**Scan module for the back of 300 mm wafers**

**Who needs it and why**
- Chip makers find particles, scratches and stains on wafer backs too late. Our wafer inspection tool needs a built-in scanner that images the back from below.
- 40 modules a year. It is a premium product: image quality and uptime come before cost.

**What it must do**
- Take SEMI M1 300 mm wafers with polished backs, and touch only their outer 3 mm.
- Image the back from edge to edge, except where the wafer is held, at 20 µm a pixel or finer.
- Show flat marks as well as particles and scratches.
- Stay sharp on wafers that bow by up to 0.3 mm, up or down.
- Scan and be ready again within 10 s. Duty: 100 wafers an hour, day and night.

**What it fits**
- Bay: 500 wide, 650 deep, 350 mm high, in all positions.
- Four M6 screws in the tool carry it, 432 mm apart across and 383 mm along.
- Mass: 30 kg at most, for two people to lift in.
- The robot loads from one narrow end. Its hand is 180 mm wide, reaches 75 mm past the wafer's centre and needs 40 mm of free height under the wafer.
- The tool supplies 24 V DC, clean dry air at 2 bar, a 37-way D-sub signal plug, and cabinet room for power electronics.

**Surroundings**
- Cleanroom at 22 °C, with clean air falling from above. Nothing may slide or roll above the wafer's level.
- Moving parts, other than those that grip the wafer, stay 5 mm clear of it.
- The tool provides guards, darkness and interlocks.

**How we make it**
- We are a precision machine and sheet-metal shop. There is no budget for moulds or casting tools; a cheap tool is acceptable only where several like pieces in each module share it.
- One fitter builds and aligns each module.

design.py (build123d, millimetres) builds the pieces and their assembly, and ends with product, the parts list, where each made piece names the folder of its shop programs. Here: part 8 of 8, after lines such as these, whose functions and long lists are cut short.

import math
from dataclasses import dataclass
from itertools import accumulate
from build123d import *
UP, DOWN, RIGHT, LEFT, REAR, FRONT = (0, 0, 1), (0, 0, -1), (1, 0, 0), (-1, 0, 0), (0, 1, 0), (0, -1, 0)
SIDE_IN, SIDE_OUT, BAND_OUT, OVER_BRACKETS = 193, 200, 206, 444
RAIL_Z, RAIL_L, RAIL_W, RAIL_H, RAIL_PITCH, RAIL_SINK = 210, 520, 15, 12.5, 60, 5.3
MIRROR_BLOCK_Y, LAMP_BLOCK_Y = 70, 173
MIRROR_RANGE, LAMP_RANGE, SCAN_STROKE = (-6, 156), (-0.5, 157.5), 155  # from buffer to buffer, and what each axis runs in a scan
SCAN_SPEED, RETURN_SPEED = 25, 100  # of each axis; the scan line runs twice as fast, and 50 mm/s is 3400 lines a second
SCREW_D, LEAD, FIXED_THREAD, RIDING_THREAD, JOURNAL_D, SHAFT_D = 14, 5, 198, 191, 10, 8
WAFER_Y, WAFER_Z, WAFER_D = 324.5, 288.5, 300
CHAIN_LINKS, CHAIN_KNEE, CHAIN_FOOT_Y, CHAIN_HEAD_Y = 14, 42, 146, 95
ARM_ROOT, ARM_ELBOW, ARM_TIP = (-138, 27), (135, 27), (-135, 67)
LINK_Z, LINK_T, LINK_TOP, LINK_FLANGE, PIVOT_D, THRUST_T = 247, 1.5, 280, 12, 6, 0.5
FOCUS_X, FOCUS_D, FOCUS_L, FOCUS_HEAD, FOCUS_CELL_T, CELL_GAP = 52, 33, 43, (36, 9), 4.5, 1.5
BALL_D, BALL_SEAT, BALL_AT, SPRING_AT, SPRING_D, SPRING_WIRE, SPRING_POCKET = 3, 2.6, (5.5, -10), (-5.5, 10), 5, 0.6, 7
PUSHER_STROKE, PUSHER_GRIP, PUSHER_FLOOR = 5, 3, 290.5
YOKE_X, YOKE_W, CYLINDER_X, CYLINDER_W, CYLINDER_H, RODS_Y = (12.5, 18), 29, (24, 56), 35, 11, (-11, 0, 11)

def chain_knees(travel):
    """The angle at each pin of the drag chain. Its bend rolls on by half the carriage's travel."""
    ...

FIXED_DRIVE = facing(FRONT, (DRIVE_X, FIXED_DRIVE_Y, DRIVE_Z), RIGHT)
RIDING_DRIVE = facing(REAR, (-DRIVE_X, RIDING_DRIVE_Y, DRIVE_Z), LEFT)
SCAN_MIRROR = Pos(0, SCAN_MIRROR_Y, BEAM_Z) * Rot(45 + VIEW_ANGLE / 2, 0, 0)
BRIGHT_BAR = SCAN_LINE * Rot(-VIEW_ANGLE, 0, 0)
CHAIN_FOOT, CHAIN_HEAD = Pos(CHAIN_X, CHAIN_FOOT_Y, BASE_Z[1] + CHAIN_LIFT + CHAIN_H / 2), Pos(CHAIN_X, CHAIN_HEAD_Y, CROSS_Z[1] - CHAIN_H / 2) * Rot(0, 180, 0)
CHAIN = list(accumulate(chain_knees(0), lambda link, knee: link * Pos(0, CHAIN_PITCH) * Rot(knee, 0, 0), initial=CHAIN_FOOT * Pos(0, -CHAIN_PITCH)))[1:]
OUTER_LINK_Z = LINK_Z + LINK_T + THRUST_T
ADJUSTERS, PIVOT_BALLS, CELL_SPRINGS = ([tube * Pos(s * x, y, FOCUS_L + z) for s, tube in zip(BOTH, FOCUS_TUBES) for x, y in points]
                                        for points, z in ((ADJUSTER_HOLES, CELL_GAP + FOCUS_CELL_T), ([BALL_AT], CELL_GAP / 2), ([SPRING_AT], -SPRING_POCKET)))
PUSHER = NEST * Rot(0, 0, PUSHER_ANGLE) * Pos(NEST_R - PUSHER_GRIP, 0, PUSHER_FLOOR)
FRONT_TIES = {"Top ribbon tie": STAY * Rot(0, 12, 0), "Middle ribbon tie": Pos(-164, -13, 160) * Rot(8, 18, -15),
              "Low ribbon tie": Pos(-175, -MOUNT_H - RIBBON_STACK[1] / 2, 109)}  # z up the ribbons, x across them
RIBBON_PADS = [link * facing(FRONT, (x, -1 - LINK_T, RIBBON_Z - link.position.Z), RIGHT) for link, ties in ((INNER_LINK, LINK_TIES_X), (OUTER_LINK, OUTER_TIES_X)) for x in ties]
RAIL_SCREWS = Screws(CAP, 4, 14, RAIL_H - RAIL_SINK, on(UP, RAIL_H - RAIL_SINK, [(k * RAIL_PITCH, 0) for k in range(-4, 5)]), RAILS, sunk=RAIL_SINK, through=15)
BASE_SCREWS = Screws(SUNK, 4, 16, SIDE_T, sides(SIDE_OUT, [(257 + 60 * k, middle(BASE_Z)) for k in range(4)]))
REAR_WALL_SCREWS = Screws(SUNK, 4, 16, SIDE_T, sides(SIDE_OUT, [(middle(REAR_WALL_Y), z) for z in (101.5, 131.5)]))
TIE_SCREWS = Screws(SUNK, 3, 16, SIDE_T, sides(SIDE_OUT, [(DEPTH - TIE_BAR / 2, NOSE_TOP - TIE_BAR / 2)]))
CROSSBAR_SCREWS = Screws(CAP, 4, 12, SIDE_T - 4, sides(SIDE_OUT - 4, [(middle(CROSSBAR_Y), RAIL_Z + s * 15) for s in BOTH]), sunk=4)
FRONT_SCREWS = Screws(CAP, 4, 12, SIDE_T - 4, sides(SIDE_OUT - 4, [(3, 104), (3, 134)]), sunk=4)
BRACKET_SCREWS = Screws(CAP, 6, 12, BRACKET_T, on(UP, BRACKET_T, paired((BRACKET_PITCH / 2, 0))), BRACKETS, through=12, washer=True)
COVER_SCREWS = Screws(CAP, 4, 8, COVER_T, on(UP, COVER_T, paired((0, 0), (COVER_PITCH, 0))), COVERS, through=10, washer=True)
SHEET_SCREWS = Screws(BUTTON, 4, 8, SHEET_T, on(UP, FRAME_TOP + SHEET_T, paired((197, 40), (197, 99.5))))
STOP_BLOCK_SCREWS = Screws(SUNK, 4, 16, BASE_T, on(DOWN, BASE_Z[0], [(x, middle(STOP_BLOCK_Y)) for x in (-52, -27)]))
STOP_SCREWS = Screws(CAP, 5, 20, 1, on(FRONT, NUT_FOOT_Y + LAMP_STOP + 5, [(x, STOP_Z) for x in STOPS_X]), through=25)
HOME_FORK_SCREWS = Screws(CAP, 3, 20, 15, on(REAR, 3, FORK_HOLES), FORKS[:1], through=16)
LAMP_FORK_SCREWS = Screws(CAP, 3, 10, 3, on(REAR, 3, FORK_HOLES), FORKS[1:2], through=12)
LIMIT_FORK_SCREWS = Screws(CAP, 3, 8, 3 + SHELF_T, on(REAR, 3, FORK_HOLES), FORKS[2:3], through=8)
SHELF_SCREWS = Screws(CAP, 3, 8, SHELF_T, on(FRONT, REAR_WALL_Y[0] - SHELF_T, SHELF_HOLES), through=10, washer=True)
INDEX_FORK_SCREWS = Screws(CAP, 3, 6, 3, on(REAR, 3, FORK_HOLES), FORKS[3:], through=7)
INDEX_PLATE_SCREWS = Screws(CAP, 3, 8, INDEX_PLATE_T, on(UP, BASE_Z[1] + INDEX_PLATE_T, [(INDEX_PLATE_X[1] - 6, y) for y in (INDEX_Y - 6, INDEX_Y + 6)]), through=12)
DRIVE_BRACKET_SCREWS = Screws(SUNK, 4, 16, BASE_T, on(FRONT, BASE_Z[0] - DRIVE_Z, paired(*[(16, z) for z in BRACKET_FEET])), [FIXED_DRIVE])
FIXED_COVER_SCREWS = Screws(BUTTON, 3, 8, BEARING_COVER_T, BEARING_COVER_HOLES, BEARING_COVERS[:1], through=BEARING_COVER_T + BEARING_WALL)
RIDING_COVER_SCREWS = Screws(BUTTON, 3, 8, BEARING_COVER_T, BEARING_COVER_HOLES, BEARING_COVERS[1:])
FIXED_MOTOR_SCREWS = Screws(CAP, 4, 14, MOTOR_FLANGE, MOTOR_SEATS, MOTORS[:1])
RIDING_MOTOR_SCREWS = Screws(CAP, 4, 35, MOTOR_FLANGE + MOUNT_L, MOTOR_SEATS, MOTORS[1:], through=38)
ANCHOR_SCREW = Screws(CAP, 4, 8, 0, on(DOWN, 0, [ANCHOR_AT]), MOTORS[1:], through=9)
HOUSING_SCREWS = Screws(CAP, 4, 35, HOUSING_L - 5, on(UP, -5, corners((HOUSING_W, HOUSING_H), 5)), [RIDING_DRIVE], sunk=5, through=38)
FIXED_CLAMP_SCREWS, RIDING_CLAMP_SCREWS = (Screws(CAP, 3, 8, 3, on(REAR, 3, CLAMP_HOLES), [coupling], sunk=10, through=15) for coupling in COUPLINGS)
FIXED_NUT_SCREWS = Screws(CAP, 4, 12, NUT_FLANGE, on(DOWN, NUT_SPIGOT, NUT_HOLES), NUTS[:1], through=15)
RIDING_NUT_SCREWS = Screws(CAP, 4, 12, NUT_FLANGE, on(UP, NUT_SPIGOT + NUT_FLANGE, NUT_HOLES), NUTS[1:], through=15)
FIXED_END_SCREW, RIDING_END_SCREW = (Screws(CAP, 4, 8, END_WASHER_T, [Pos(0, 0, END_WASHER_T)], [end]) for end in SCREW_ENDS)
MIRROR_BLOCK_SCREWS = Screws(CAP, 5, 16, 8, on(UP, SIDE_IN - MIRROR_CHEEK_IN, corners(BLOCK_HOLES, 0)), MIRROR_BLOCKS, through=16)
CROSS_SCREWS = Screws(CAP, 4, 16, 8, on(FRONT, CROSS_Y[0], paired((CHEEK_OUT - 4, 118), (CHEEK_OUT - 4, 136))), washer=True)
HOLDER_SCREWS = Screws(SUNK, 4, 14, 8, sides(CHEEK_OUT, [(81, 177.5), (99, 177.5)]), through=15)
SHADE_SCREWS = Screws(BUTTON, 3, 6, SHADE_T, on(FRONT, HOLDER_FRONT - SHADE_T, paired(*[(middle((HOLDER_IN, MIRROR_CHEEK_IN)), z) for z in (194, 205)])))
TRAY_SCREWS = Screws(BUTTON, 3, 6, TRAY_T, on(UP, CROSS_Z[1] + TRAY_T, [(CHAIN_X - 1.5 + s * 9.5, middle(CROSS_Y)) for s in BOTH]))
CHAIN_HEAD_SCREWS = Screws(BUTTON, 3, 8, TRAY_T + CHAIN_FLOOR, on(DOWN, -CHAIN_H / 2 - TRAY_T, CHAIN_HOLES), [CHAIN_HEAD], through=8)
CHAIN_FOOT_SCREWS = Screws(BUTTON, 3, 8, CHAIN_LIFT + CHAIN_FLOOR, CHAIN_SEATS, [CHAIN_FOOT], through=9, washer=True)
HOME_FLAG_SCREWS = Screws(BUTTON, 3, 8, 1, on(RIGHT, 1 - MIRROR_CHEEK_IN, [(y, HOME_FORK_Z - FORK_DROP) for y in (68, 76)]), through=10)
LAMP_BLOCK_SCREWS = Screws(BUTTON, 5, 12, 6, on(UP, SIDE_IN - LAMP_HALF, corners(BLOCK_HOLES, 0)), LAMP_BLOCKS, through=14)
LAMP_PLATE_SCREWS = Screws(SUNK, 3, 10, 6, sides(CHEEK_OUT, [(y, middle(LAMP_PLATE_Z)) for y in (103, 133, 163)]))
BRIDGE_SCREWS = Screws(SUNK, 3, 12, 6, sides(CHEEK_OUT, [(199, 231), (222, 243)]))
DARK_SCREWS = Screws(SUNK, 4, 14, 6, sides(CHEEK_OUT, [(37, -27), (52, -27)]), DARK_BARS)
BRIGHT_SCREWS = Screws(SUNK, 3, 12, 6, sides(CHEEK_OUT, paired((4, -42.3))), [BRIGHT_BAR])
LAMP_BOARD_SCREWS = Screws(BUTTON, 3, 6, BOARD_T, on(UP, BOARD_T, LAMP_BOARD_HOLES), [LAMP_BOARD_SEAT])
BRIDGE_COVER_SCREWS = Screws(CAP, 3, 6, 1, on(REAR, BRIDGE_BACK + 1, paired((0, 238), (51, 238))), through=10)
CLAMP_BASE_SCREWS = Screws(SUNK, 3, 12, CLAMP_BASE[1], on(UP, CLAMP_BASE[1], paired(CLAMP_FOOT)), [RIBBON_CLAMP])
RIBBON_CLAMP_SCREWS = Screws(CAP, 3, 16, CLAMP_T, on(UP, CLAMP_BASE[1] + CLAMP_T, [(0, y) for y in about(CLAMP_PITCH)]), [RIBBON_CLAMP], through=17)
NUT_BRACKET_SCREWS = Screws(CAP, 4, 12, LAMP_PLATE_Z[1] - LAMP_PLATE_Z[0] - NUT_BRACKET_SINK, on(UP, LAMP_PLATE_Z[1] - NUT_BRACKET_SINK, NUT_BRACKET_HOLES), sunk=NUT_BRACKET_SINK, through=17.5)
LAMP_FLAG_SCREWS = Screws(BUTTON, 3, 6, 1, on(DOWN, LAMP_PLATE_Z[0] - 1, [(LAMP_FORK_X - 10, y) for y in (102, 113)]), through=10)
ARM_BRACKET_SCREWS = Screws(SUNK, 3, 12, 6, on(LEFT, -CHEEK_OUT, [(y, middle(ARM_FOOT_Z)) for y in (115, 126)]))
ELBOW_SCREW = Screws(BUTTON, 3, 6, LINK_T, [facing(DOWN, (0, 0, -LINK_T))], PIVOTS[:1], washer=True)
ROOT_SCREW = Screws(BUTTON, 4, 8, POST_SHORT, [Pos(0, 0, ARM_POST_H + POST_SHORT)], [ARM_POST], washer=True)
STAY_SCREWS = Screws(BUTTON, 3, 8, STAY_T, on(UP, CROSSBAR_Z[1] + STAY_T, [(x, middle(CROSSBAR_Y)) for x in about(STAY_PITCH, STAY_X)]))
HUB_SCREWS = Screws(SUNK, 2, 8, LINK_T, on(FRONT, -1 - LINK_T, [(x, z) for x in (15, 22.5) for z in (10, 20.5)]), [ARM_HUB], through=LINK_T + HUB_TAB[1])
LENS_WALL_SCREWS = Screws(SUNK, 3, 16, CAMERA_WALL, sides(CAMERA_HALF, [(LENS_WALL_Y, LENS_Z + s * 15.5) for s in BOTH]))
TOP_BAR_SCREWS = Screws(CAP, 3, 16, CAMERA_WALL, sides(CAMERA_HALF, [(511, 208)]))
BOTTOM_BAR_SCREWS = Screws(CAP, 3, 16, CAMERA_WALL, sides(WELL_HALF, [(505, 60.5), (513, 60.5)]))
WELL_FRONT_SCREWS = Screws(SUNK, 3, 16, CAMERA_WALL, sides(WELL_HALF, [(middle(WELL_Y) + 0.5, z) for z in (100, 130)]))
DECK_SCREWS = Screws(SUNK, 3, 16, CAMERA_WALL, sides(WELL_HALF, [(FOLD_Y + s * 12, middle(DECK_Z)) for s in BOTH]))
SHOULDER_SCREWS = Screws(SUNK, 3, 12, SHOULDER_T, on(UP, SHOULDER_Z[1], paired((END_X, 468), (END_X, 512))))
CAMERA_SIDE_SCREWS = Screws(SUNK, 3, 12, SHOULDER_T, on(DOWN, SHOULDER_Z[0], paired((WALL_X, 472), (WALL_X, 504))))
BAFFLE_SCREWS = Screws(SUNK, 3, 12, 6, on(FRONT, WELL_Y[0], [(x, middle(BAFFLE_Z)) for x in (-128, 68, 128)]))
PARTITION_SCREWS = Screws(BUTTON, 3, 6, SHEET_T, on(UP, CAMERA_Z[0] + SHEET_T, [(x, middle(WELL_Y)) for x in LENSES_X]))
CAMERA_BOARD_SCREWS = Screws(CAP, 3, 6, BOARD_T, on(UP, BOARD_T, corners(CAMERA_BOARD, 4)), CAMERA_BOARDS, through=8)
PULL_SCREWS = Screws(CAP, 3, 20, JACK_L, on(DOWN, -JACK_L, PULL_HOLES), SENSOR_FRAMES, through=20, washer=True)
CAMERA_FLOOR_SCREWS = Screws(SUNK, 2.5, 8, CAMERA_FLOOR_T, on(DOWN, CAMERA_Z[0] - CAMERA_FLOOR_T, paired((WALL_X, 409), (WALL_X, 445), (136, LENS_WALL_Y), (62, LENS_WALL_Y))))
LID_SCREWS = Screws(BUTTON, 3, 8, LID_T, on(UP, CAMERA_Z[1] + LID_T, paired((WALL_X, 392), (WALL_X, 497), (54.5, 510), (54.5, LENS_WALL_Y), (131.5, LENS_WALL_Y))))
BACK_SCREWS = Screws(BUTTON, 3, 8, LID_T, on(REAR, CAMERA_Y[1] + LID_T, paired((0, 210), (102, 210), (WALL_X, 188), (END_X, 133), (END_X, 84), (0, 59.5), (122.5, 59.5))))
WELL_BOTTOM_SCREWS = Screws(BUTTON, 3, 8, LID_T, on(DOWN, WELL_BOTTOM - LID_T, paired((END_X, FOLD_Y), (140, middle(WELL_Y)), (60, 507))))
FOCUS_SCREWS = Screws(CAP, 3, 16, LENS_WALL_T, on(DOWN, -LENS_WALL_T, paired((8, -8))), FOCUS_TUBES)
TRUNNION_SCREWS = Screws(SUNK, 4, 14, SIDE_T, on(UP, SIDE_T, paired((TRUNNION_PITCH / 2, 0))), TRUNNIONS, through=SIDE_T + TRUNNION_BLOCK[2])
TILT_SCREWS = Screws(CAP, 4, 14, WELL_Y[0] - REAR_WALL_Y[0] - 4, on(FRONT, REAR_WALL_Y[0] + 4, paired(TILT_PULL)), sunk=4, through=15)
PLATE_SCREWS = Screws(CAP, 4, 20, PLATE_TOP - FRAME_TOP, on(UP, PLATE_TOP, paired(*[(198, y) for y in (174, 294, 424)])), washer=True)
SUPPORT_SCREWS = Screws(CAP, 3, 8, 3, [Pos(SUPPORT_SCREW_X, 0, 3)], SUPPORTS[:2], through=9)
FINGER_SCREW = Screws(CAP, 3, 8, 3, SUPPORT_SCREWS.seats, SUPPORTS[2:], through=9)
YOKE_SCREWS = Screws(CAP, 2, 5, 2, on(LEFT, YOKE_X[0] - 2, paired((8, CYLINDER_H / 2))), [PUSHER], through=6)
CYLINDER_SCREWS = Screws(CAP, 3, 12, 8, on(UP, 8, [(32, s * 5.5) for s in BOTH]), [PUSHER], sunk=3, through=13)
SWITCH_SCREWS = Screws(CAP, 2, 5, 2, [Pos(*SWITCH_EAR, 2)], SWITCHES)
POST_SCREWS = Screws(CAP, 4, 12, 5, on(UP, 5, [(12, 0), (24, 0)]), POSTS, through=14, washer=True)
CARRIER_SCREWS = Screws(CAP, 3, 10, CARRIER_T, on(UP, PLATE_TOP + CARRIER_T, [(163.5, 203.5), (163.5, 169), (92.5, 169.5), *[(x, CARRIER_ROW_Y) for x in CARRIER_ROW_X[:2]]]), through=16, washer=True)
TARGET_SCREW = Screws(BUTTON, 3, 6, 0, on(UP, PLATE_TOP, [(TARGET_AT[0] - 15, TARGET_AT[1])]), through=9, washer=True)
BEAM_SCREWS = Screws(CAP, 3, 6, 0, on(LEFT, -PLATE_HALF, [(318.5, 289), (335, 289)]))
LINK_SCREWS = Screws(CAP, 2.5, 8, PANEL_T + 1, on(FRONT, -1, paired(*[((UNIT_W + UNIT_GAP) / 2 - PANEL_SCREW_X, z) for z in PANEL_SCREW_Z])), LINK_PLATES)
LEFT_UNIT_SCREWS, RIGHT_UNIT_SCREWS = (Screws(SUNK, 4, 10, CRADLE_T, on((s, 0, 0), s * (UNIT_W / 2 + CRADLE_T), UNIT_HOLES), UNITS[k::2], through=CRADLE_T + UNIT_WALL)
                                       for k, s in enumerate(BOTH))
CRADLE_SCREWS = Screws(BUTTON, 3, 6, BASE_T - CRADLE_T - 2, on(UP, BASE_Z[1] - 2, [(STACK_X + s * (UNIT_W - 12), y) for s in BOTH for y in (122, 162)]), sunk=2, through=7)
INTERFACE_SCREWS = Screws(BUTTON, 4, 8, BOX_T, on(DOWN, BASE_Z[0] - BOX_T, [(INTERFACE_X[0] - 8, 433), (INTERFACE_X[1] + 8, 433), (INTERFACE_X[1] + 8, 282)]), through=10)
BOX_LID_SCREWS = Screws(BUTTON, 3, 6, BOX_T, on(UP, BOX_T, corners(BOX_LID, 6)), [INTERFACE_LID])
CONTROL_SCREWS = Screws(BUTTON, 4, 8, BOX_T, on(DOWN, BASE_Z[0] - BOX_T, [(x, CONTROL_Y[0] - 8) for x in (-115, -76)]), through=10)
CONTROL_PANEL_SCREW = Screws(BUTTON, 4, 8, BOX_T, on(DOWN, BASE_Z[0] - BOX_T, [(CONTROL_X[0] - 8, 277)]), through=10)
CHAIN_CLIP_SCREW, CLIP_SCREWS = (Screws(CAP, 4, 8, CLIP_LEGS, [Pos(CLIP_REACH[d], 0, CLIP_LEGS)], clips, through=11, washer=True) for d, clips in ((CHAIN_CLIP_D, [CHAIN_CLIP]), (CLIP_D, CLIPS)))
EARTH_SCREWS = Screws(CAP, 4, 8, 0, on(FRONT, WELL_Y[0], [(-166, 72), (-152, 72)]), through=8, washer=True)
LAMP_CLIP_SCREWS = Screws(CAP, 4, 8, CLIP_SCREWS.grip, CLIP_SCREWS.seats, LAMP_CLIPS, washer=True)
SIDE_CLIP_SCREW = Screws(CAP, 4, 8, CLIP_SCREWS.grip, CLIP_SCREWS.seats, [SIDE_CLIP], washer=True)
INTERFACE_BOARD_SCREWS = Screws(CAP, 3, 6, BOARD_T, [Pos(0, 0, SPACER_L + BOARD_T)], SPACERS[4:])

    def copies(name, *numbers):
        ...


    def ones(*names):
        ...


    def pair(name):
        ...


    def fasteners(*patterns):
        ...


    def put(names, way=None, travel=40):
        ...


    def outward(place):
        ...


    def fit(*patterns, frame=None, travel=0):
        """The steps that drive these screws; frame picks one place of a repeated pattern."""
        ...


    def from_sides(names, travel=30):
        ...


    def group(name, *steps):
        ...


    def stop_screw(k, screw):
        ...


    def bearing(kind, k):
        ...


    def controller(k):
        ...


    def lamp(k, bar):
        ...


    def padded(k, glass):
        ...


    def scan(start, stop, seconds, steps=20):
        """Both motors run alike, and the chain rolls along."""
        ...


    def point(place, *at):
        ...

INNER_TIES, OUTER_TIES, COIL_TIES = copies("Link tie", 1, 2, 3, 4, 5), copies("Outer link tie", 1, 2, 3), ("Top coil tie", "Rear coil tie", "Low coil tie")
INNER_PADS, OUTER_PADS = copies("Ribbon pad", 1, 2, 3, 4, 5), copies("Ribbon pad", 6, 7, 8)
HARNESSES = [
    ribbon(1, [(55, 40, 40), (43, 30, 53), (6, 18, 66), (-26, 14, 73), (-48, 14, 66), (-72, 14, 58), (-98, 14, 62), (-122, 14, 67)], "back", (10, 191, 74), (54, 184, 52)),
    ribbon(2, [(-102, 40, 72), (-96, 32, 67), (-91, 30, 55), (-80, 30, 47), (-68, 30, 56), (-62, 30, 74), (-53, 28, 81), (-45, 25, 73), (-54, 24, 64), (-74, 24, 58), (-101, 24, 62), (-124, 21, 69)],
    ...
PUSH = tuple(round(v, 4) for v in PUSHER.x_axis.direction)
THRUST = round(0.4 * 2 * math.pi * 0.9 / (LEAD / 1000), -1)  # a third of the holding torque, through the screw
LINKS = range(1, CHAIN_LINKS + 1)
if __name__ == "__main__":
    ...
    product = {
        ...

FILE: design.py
        "joints": [
            {"name": "mirror axis", "type": "slide", "on": "frame", "moves": "mirror carriage", "at": [SIDE_IN - RAIL_H / 2, MIRROR_BLOCK_Y, RAIL_Z], "axis": REAR, "range": MIRROR_RANGE, "after": {"lamp axis": 0}},
            # The riding screw sets the lamp carriage's distance from the mirror carriage; both run on the same rails. When one axis runs alone, the other's motor holds.
            {"name": "lamp axis", "type": "slide", "on": "mirror carriage", "moves": "lamp carriage", "at": [SIDE_IN - RAIL_H / 2, LAMP_BLOCK_Y, RAIL_Z], "axis": REAR, "range": LAMP_RANGE, "after": {"mirror axis": 0}},
            {"name": "fixed screw", "type": "hinge", "on": "frame", "moves": "fixed spindle", "at": FIXED_DRIVE.position, "axis": FRONT},
            {"name": "riding screw", "type": "hinge", "on": "mirror carriage", "moves": "riding spindle", "at": RIDING_DRIVE.position, "axis": FRONT},
            {"name": "arm root", "type": "hinge", "on": "frame", "moves": "inner link", "at": [*ARM_ROOT, LINK_Z], "axis": UP},
            {"name": "arm elbow", "type": "hinge", "on": "inner link", "moves": "outer link", "at": [*ARM_ELBOW, OUTER_LINK_Z], "axis": UP},
            {"name": "wafer grip", "type": "slide", "on": "frame", "moves": "pusher", "at": (PUSHER * Pos(CYLINDER_X[0], 0, CYLINDER_H / 2)).position, "axis": PUSH, "range": [0, PUSHER_STROKE]},
            *[{"name": f"chain pin {k}", "type": "hinge", "on": f"chain link {k - 1}" if k > 1 else "frame", "moves": f"chain link {k}", "at": link.position, "axis": RIGHT,
               "range": [-knee, CHAIN_KNEE - knee], "limp": True} for k, link, knee in zip(LINKS, CHAIN, chain_knees(0))],
        ],
        "loops": [{"between": ["outer link", "lamp carriage"], "at": [*ARM_TIP, OUTER_LINK_Z], "axis": UP},
                  {"between": [f"chain link {CHAIN_LINKS}", "mirror carriage"], "at": CHAIN_HEAD.position, "axis": RIGHT}],
        "springs": [{"copy": f"Cell spring-{k}", "from": ["frame", point(at, 0, 0, 0)], "to": ["frame", point(at, 0, 0, SPRING_POCKET + CELL_GAP)]} for k, at in enumerate(CELL_SPRINGS, 1)],
        "couples": [
            {"follows": "fixed screw", "drive": "mirror axis", "ratio": 360 / LEAD, "between": ones("Fixed ball screw", "Mirror ball nut"), "unit": True},
            {"follows": "riding screw", "drive": "lamp axis", "ratio": 360 / LEAD, "between": ones("Riding ball screw", "Lamp ball nut"), "unit": True},
        ],
        "stops": [{"joint": "mirror axis", "at": MIRROR_RANGE[0], "between": ones("Mirror ball nut", "End buffer")},
                  {"joint": "mirror axis", "at": MIRROR_RANGE[1], "between": ones("Mirror ball nut", "Bracket buffer")},
                  {"joint": "lamp axis", "at": LAMP_RANGE[0], "between": ones("Nut bracket", "Housing buffer")},
                  {"joint": "lamp axis", "at": LAMP_RANGE[1], "between": ["Lamp ball nut-1", "End buffer-2"]}],
        "drives": [
            {"joint": "mirror axis", "by": ["Motor-1", "Motor shaft-1"], "rated": THRUST, "peak": 2 * THRUST, "speed": RETURN_SPEED, "brake": False},
            {"joint": "lamp axis", "by": ["Motor-2", "Motor shaft-2"], "rated": THRUST, "peak": 2 * THRUST, "speed": RETURN_SPEED, "brake": False},
            {"joint": "wafer grip", "by": ones("Cylinder", "Cylinder yoke"), "rated": 4.2, "peak": 5.6, "speed": 30, "brake": False},  # at 2 bar, in and out
        ],
        "tools": [{"on": "Wafer support-3", "at": (PUSHER * Pos(-6, 0, WAFER_Z - PUSHER_FLOOR)).position, "payload_kg": 0.13},
                  {"on": "Scan mirror-1", "at": SCAN_MIRROR.position, "payload_kg": 0}],
        "carries": [{"on": copies("Wafer support", 1, 2, 3), "newtons": 1.3}],
        "harnesses": HARNESSES,
        # The ball nuts come fitted on their screws, and the couplings' clamp screws go in loose, to be tightened once the motors are on
        "order": [
            put("Cradle-1"),
            *[step for k in (1, 2, 3, 4) for step in (controller(k), put(f"@controller {k}", FRONT, 125), *fit(LEFT_UNIT_SCREWS if k % 2 else RIGHT_UNIT_SCREWS, frame=(k - 1) // 2))],
            put(copies("Link plate", 1, 2), FRONT), *fit(LINK_SCREWS),
            group("base", put("Base plate-1"), *from_sides([copies("Dowel 3x10", 1, 2), copies("Dowel 3x10", 3, 4)]),
                  group("drive bracket", put("Drive bracket-1"), put(copies("Dowel 3x10", 5, 6), DOWN), put(bearing("Fixed", 1), REAR, 70), put(bearing("Fixed", 2), REAR, 70),
                        put("Bearing cover-1", DOWN, 55), *fit(FIXED_COVER_SCREWS), put("Bracket buffer-1", FRONT)),
                  put("@drive bracket", UP), *fit(DRIVE_BRACKET_SCREWS),
                  group("fixed screw", put("Fixed ball screw-1"), put("Mirror ball nut-1", FRONT, 80)), put("@fixed screw", FRONT), put("Lock nut-1", REAR, 60),
                  group("fixed coupling", put("Coupling-1"), put("Index disc-1", FRONT), *fit(FIXED_CLAMP_SCREWS)), put("@fixed coupling", REAR, 50),
                  put(["Motor-1", "Motor shaft-1"], REAR, 30), put("Motor label-1", REAR), *fit(FIXED_MOTOR_SCREWS, travel=75),
                  put("Stop block-1", UP), *fit(STOP_BLOCK_SCREWS), *[step for k, screw in enumerate(fasteners(STOP_SCREWS), 1) for step in stop_screw(k, screw)],
                  group("index fork", put("Index plate-1"), put("Fork sensor-4", UP), *fit(INDEX_FORK_SCREWS)), put("@index fork", RIGHT), *fit(INDEX_PLATE_SCREWS),
                  put(copies("Cable clip", 1, 2, 3), UP), *fit(CLIP_SCREWS),
                  put(copies("Tie mount", 3, 4, 16, 17, 18, 19, 20, 21, 25), DOWN), put(["Large cable bush-3", "Small cable bush-4"], UP)),
            put("@base", UP, 100), *fit(CRADLE_SCREWS), put("Chain foot-1", UP), *fit(CHAIN_FOOT_SCREWS), put("Rear wall-1", REAR),
            *[step for k, (plate, way, inward) in enumerate(zip(pair("side plate"), (LEFT, RIGHT), (RIGHT, LEFT)))
              for step in (group(f"side {k + 1}", put(plate), put(f"Dowel 4x12-{k + 1}", UP), put(copies("Dowel 3x6", 2 * k + 1, 2 * k + 2), inward),
                                 put([f"Guide rail-{k + 1}", pair("trunnion block")[k]], inward), put(copies("Dowel 3x10", 2 * k + 7, 2 * k + 8), way),
                                 *fit(RAIL_SCREWS, TRUNNION_SCREWS, frame=k)), put(f"@side {k + 1}", way))],
            *fit(BASE_SCREWS), put("Cable clip-4", RIGHT), *fit(SIDE_CLIP_SCREW),
            *fit(REAR_WALL_SCREWS), put("Tie mount-5", FRONT),
            group("limit fork", put("Fork bracket-1"), put("Fork sensor-3", UP), *fit(LIMIT_FORK_SCREWS), put(copies("Nut M3", 5, 6), DOWN)), put("@limit fork", UP), *fit(SHELF_SCREWS),
            group("camera", put("Well front-1"), put(ones("Large cable bush", "Camera cable bush"), FRONT), put(["Baffle-1", *copies("Tie mount", 12, 13, 23, 24)], REAR), *fit(BAFFLE_SCREWS),
                  group("sensors", put("Sensor deck-1"), put(copies("Tie mount", 14, 15) + copies("Set screw M4x12", *range(1, 13)), DOWN), put(copies("Sensor frame", 1, 2, 3), UP), *fit(PULL_SCREWS),
                        put(copies("Camera board", 1, 2, 3), UP), put(copies("Line sensor", 1, 2, 3), UP), *fit(CAMERA_BOARD_SCREWS)),
                  *from_sides(pair("well end")), *fit(WELL_FRONT_SCREWS), put("@sensors", REAR, 60), put("Bottom bar-1", REAR), *fit(DECK_SCREWS, BOTTOM_BAR_SCREWS),
                  group("lens box", put("Lens wall-1"), put(ones("Laser tube", "Focus tube"), FRONT), *fit(FOCUS_SCREWS), *from_sides(copies("Dowel 3x12", 1, 2)),
                        put("Left camera side-1", LEFT), padded(3, "Fold mirror-1"), put("@mirror 3", RIGHT), put("Top bar-1", RIGHT), put("Right camera side-1", RIGHT),
                        *fit(LENS_WALL_SCREWS, TOP_BAR_SCREWS), put(pair("shoulder"), DOWN), *fit(CAMERA_SIDE_SCREWS),
                        put("Camera floor-1", DOWN), *fit(CAMERA_FLOOR_SCREWS), put(copies("Tie mount", 10, 11), UP), put(copies("Lens", 1, 2, 3) + ones("Focus laser", "Focus receiver"), FRONT, 60),
                        put(copies("Lens label", 1, 2), DOWN), put(copies("Pivot ball", 1, 2) + copies("Cell spring", 1, 2), FRONT),
                        *[step for k in (1, 2) for step in (group(f"cell {k}", put(f"Focus cell-{k}"), put(f"Gauge mirror-{k}", REAR)), put(f"@cell {k}", FRONT))], put(copies("Adjuster", 1, 2, 3, 4), FRONT)),
                  put("@lens box", UP), *fit(SHOULDER_SCREWS), *from_sides(copies("Dowel 4x16", 1, 2)), put("Channel wall-1", UP, 50), *fit(PARTITION_SCREWS),
                  put("Camera lid-1", UP), *fit(LID_SCREWS), put("Camera back-1", REAR), *fit(BACK_SCREWS), put("Well bottom-1", DOWN), *fit(WELL_BOTTOM_SCREWS, EARTH_SCREWS)),
            put("@camera", REAR, 230), put(copies("Set screw M4x5", 1, 2), UP), put(copies("Tilt spacer", 1, 2), UP), *fit(TILT_SCREWS), *from_sides(copies("Set screw M4x16", 1, 2)),
            group("control box", put("Control tray-1"), put("Control back-1", RIGHT), put("Control panel-1", LEFT), put("Grommet-2", REAR), put("Grommet-3", RIGHT),
                  group("control card", put("Control board-1"), put(ones("Host socket", "Sensor socket", "Power socket"), LEFT)),
                  {"put": ["@control card"], "path": [(12, 0, 0), (0, 0, 90)]}, put(copies("Jack post", *range(23, 27)), LEFT)),
            group("interface box", put("Interface tray-1"), put(copies("Standoff", 1, 2, 3, 4), DOWN), group("hatch wall", put("Interface side-1"), put(copies("Standoff", 5, 6, 7, 8), RIGHT)),
                  *from_sides(["Interface panel-1", "@hatch wall"]), put("Camera grommet-1", REAR), put("Grommet-1", FRONT),
                  *[step for k in (1, 2, 3) for step in (group(f"camera card {k}", put(f"Interface board-{k}"), put(f"Camera socket-{k}", UP)), {"put": [f"@camera card {k}"], "path": [(8, 0, 0), (0, 0, 90)]},
                                                         *([put(copies("Board spacer", *range(4 * k - 3, 4 * k + 1)), UP, 80)] if k < 3 else fit(INTERFACE_BOARD_SCREWS)))],
                  put(copies("Jack post", *range(17, 23)), LEFT)),
            put("@control box", DOWN, 90), *fit(CONTROL_SCREWS), {"put": fasteners(CONTROL_PANEL_SCREW), "path": [(0, 0, -15), (-80, 0, 0)]},
            put("@interface box", DOWN, 90), *fit(INTERFACE_SCREWS), put("Interface lid-1", RIGHT, 15), *fit(BOX_LID_SCREWS),
            put("Tie bar-1", REAR), *fit(TIE_SCREWS),

            group("lamp carriage", put("Lamp plate-1"), put("Lamp flag-1", DOWN), *fit(LAMP_FLAG_SCREWS), *from_sides(pair("lamp cheek")), *fit(LAMP_PLATE_SCREWS),
                  put("Block shim-1", RIGHT), *from_sides(copies("Guide block", 3, 4)), *fit(LAMP_BLOCK_SCREWS),
                  group("bridge", put("Lamp bridge-1"), put("Scan mirror-1", outward(SCAN_MIRROR)), put("Bridge cover-1", REAR), *fit(BRIDGE_COVER_SCREWS)),
                  put("@bridge", REAR, 60), *fit(BRIDGE_SCREWS),
                  lamp(3, "Bright field bar-1"), put("@lamp 3", UP), *fit(BRIGHT_SCREWS),
                  *[step for k in (1, 2) for step in (lamp(k, f"Dark field bar-{k}"), put(f"@lamp {k}", UP))],
                  *fit(DARK_SCREWS), put("Arm bracket-1", FRONT), *fit(ARM_BRACKET_SCREWS), put("Lamp board-1", FRONT), *fit(LAMP_BOARD_SCREWS),
                  put(["Clamp base-1", *copies("Lamp clip", 1, 2)], FRONT), *fit(CLAMP_BASE_SCREWS, LAMP_CLIP_SCREWS), put(copies("Tie mount", 8, 9) + copies("Small cable bush", 1, 2, 3), RIGHT),
                  put("Diffuser-1", outward(BRIGHT_BAR)), put(copies("Rod lens", 1, 2), LEFT, 340)),  # once the lamps are soldered
            put("@lamp carriage", FRONT, 240),
            group("mirror carriage", put("Bearing housing-1"), put(bearing("Fixed", 3), FRONT), put(bearing("Fixed", 4), FRONT), put("Bearing cover-2", FRONT), *fit(RIDING_COVER_SCREWS, travel=30),
                  put("Cross plate-1", FRONT), *fit(HOUSING_SCREWS), put(copies("Housing buffer", 1, 2), REAR),
                  group("riding screw", put("Riding ball screw-1"), put("Lamp ball nut-1", FRONT, 70), put("Nut bracket-1", FRONT, 50)),
                  put("@riding screw", REAR, 50), put("Lock nut-2", FRONT),
                  put("End buffer-2", REAR), put("End collar-1", REAR), put("End washer-2", REAR), *fit(RIDING_END_SCREW),
                  group("riding coupling", put("Coupling-2"), *fit(RIDING_CLAMP_SCREWS)), put("@riding coupling", FRONT),
                  put("Motor mount-1", FRONT), *fit(ANCHOR_SCREW), put(["Motor-2", "Motor shaft-2"], FRONT), put("Motor label-2", FRONT), *fit(RIDING_MOTOR_SCREWS),
                  put(["Tie mount-2", "Large cable bush-2"], FRONT), put(["Fork sensor-2", *copies("Tie mount", 6, 7)], REAR), *fit(LAMP_FORK_SCREWS), put("Chain tray-1", UP), *fit(TRAY_SCREWS),
                  put("Chain head-1", DOWN), *fit(CHAIN_HEAD_SCREWS), put(copies("Nut M3", 3, 4), DOWN, 10),
                  group("roof", put("Mirror holder-1"), *[step for k in (1, 2) for step in (padded(k, f"Roof mirror-{k}"), put(f"@mirror {k}", RIGHT))],
                        put("Mirror holder-2", RIGHT), put("Mirror shade-1", FRONT), *fit(SHADE_SCREWS),
                        *from_sides(pair("mirror cheek")), *fit(HOLDER_SCREWS), *from_sides(copies("Guide block", 1, 2)), *fit(MIRROR_BLOCK_SCREWS), put("Home flag-1", RIGHT), *fit(HOME_FLAG_SCREWS)),
                  put("@roof", UP, 60), *fit(CROSS_SCREWS)),
            put("@mirror carriage", FRONT, 310), {"put": fasteners(FIXED_NUT_SCREWS), "path": [(0, 100, 0), (0, 0, 55), (0, 90, 0), (0, 0, 130)]},
            # With the lamp carriage at home, where its screw is stiffest, bracket and nut find their own place: the bracket is tightened first, and the nut last.
            {"put": fasteners(NUT_BRACKET_SCREWS), "path": [(0, 0, 17), (0, -120, 0)]}, {"put": fasteners(RIDING_NUT_SCREWS), "path": [(0, 57, 0), (0, 0, 55), (0, 90, 0), (0, 0, 130)]},
            put("Chain clip-1", FRONT, 120), *fit(CHAIN_CLIP_SCREW, travel=20),
            *[{"put": [link], "in_place": "opened"} for link in copies("Chain link", *LINKS)],
            group("crossbar", put("Crossbar-1"), put("Fork sensor-1", REAR), put("Fork tab-1", FRONT), *fit(HOME_FORK_SCREWS), put(copies("Nut M3", 1, 2), FRONT), put("Arm post-1", UP),
                  put("Ribbon stay-1", UP), *fit(STAY_SCREWS)),
            put("@crossbar", FRONT, 50), *fit(CROSSBAR_SCREWS),
            put("End buffer-1", FRONT, 50), put("Stop sleeve-1", FRONT, 50),
            group("front", put("Front plate-1"), put("Stop post-1", REAR)), put("@front", FRONT, 70), *fit(FRONT_SCREWS),
            put(bearing("Floating", 1), FRONT), put("End washer-1", FRONT), *fit(FIXED_END_SCREW),
            group("arm hub", put("Arm hub-1"), put(bearing("Arm", 2), DOWN), put("Arm spacer-1", DOWN), put(bearing("Arm", 1), DOWN)), put("@arm hub", UP), *fit(ROOT_SCREW),
            group("cable arm", put("Outer link-1"), put(copies("Pivot bush", 1, 2), DOWN), put("Inner link-1", DOWN), put("Thrust washer-1", UP), put("Ribbon drum-1", UP),
                  put("Elbow pin-1", UP), *fit(ELBOW_SCREW), put(INNER_PADS, FRONT), put(OUTER_PADS, outward(RIBBON_PADS[len(INNER_PADS)]))),
            put("@cable arm", UP), *fit(HUB_SCREWS), put("Thrust washer-2", UP), put("Pivot pin-1", UP),
            put(["Motor plug-1", "Tie mount-22"], FRONT), put(["Motor plug-2", *ones("Sensor plug", "Small sensor plug"), *copies("Ring terminal", 1, 2)], LEFT),
            put(copies("Thermistor plug", 1, 2, 3), REAR, 20), put(copies("Lamp plug", 1, 2, 3), FRONT), put(copies("Plug label", 1, 2, 3), FRONT),
            *[{"put": [name], "path": [(0, -10, 0), (0, 0, 40)]} for name in ones("Ribbon liner", "Ribbon clamp")],
            {"put": fasteners(RIBBON_CLAMP_SCREWS), "path": [(0, -16.5, 0), (0, 0, 40)]},
            {"put": INNER_TIES + OUTER_TIES + ones(*COIL_TIES, *FRONT_TIES), "in_place": "tied"},
            put("Top sheet-1", UP), *fit(SHEET_SCREWS),
            group("wafer stage", put("Wafer plate-1"), put(copies("Wafer support", 1, 2) + copies("Guide post", 1, 2) + ones("Target carrier", "Target ring"), UP), put("Reference target-1", UP),
                  *fit(SUPPORT_SCREWS, POST_SCREWS, CARRIER_SCREWS, TARGET_SCREW, BEAM_SCREWS),
                  group("pusher", put(ones("Cylinder", "Cylinder yoke")), put("Finger holder-1", [-v for v in PUSH]), *fit(YOKE_SCREWS), put("Wafer support-3", UP), *fit(FINGER_SCREW),
                        put(copies("Hose barb", 1, 2), PUSH), put(copies("Cylinder switch", 1, 2), UP), *fit(SWITCH_SCREWS)),
                  put("@pusher", UP), *fit(CYLINDER_SCREWS)),
            put("@wafer stage", UP), *fit(PLATE_SCREWS),
            *from_sides([["Side cover-1", *copies("Mount bracket", 1, 2)], ["Side cover-2", *copies("Mount bracket", 3, 4)]]), *fit(COVER_SCREWS, BRACKET_SCREWS),
            put(ones("Rating plate", "Part label", "Serial label", "Warning label"), FRONT), put(copies("Warning label", 2, 3), LEFT),
            put(copies("Warning label", 4, 5, 6) + copies("Copper label", 1, 2) + ones("Tie mount", "Switch plug"), UP), {"put": ["Switch cable tie-1"], "in_place": "tied"},
        ],
        "show": [
            {"move": {"wafer grip": PUSHER_STROKE}, "seconds": 0.5},
            {"move": {"wafer grip": PUSHER_GRIP}, "seconds": 0.4},
            *scan(0, SCAN_STROKE, SCAN_STROKE / SCAN_SPEED / 2),
            *scan(SCAN_STROKE, 0, SCAN_STROKE / RETURN_SPEED),
            {"move": {"wafer grip": PUSHER_STROKE}, "seconds": 0.4},
        ],
        "spec": {"grams": 26000, "size": [OVER_BRACKETS, None, None], "wafer": WAFER_D, "volts": 24, "watts": 600,
                 "work": [*[{"drive": f"{name} axis", "by": "motor", "out": f"{name} axis", "travel": SCAN_STROKE, "newtons": 40, "rated": THRUST} for name in ("mirror", "lamp")],
                          {"drive": "wafer grip", "by": "fluid", "out": "wafer grip", "travel": PUSHER_STROKE, "newtons": 3, "rated": 5.6}],
                 "loads": [*[{"joint": f"{name} axis", "newtons": THRUST} for name in ("mirror", "lamp")], {"on": "Wafer support-3", "newtons": 5.6, "way": PUSH}],
                 "mates": [["Wafer support-1", "wafer pocket 300", [0, WAFER_Y, WAFER_Z], UP], ["Host socket-1", "D-sub 37"], ["Supply connector-1", "D-sub 9"]]},
    }
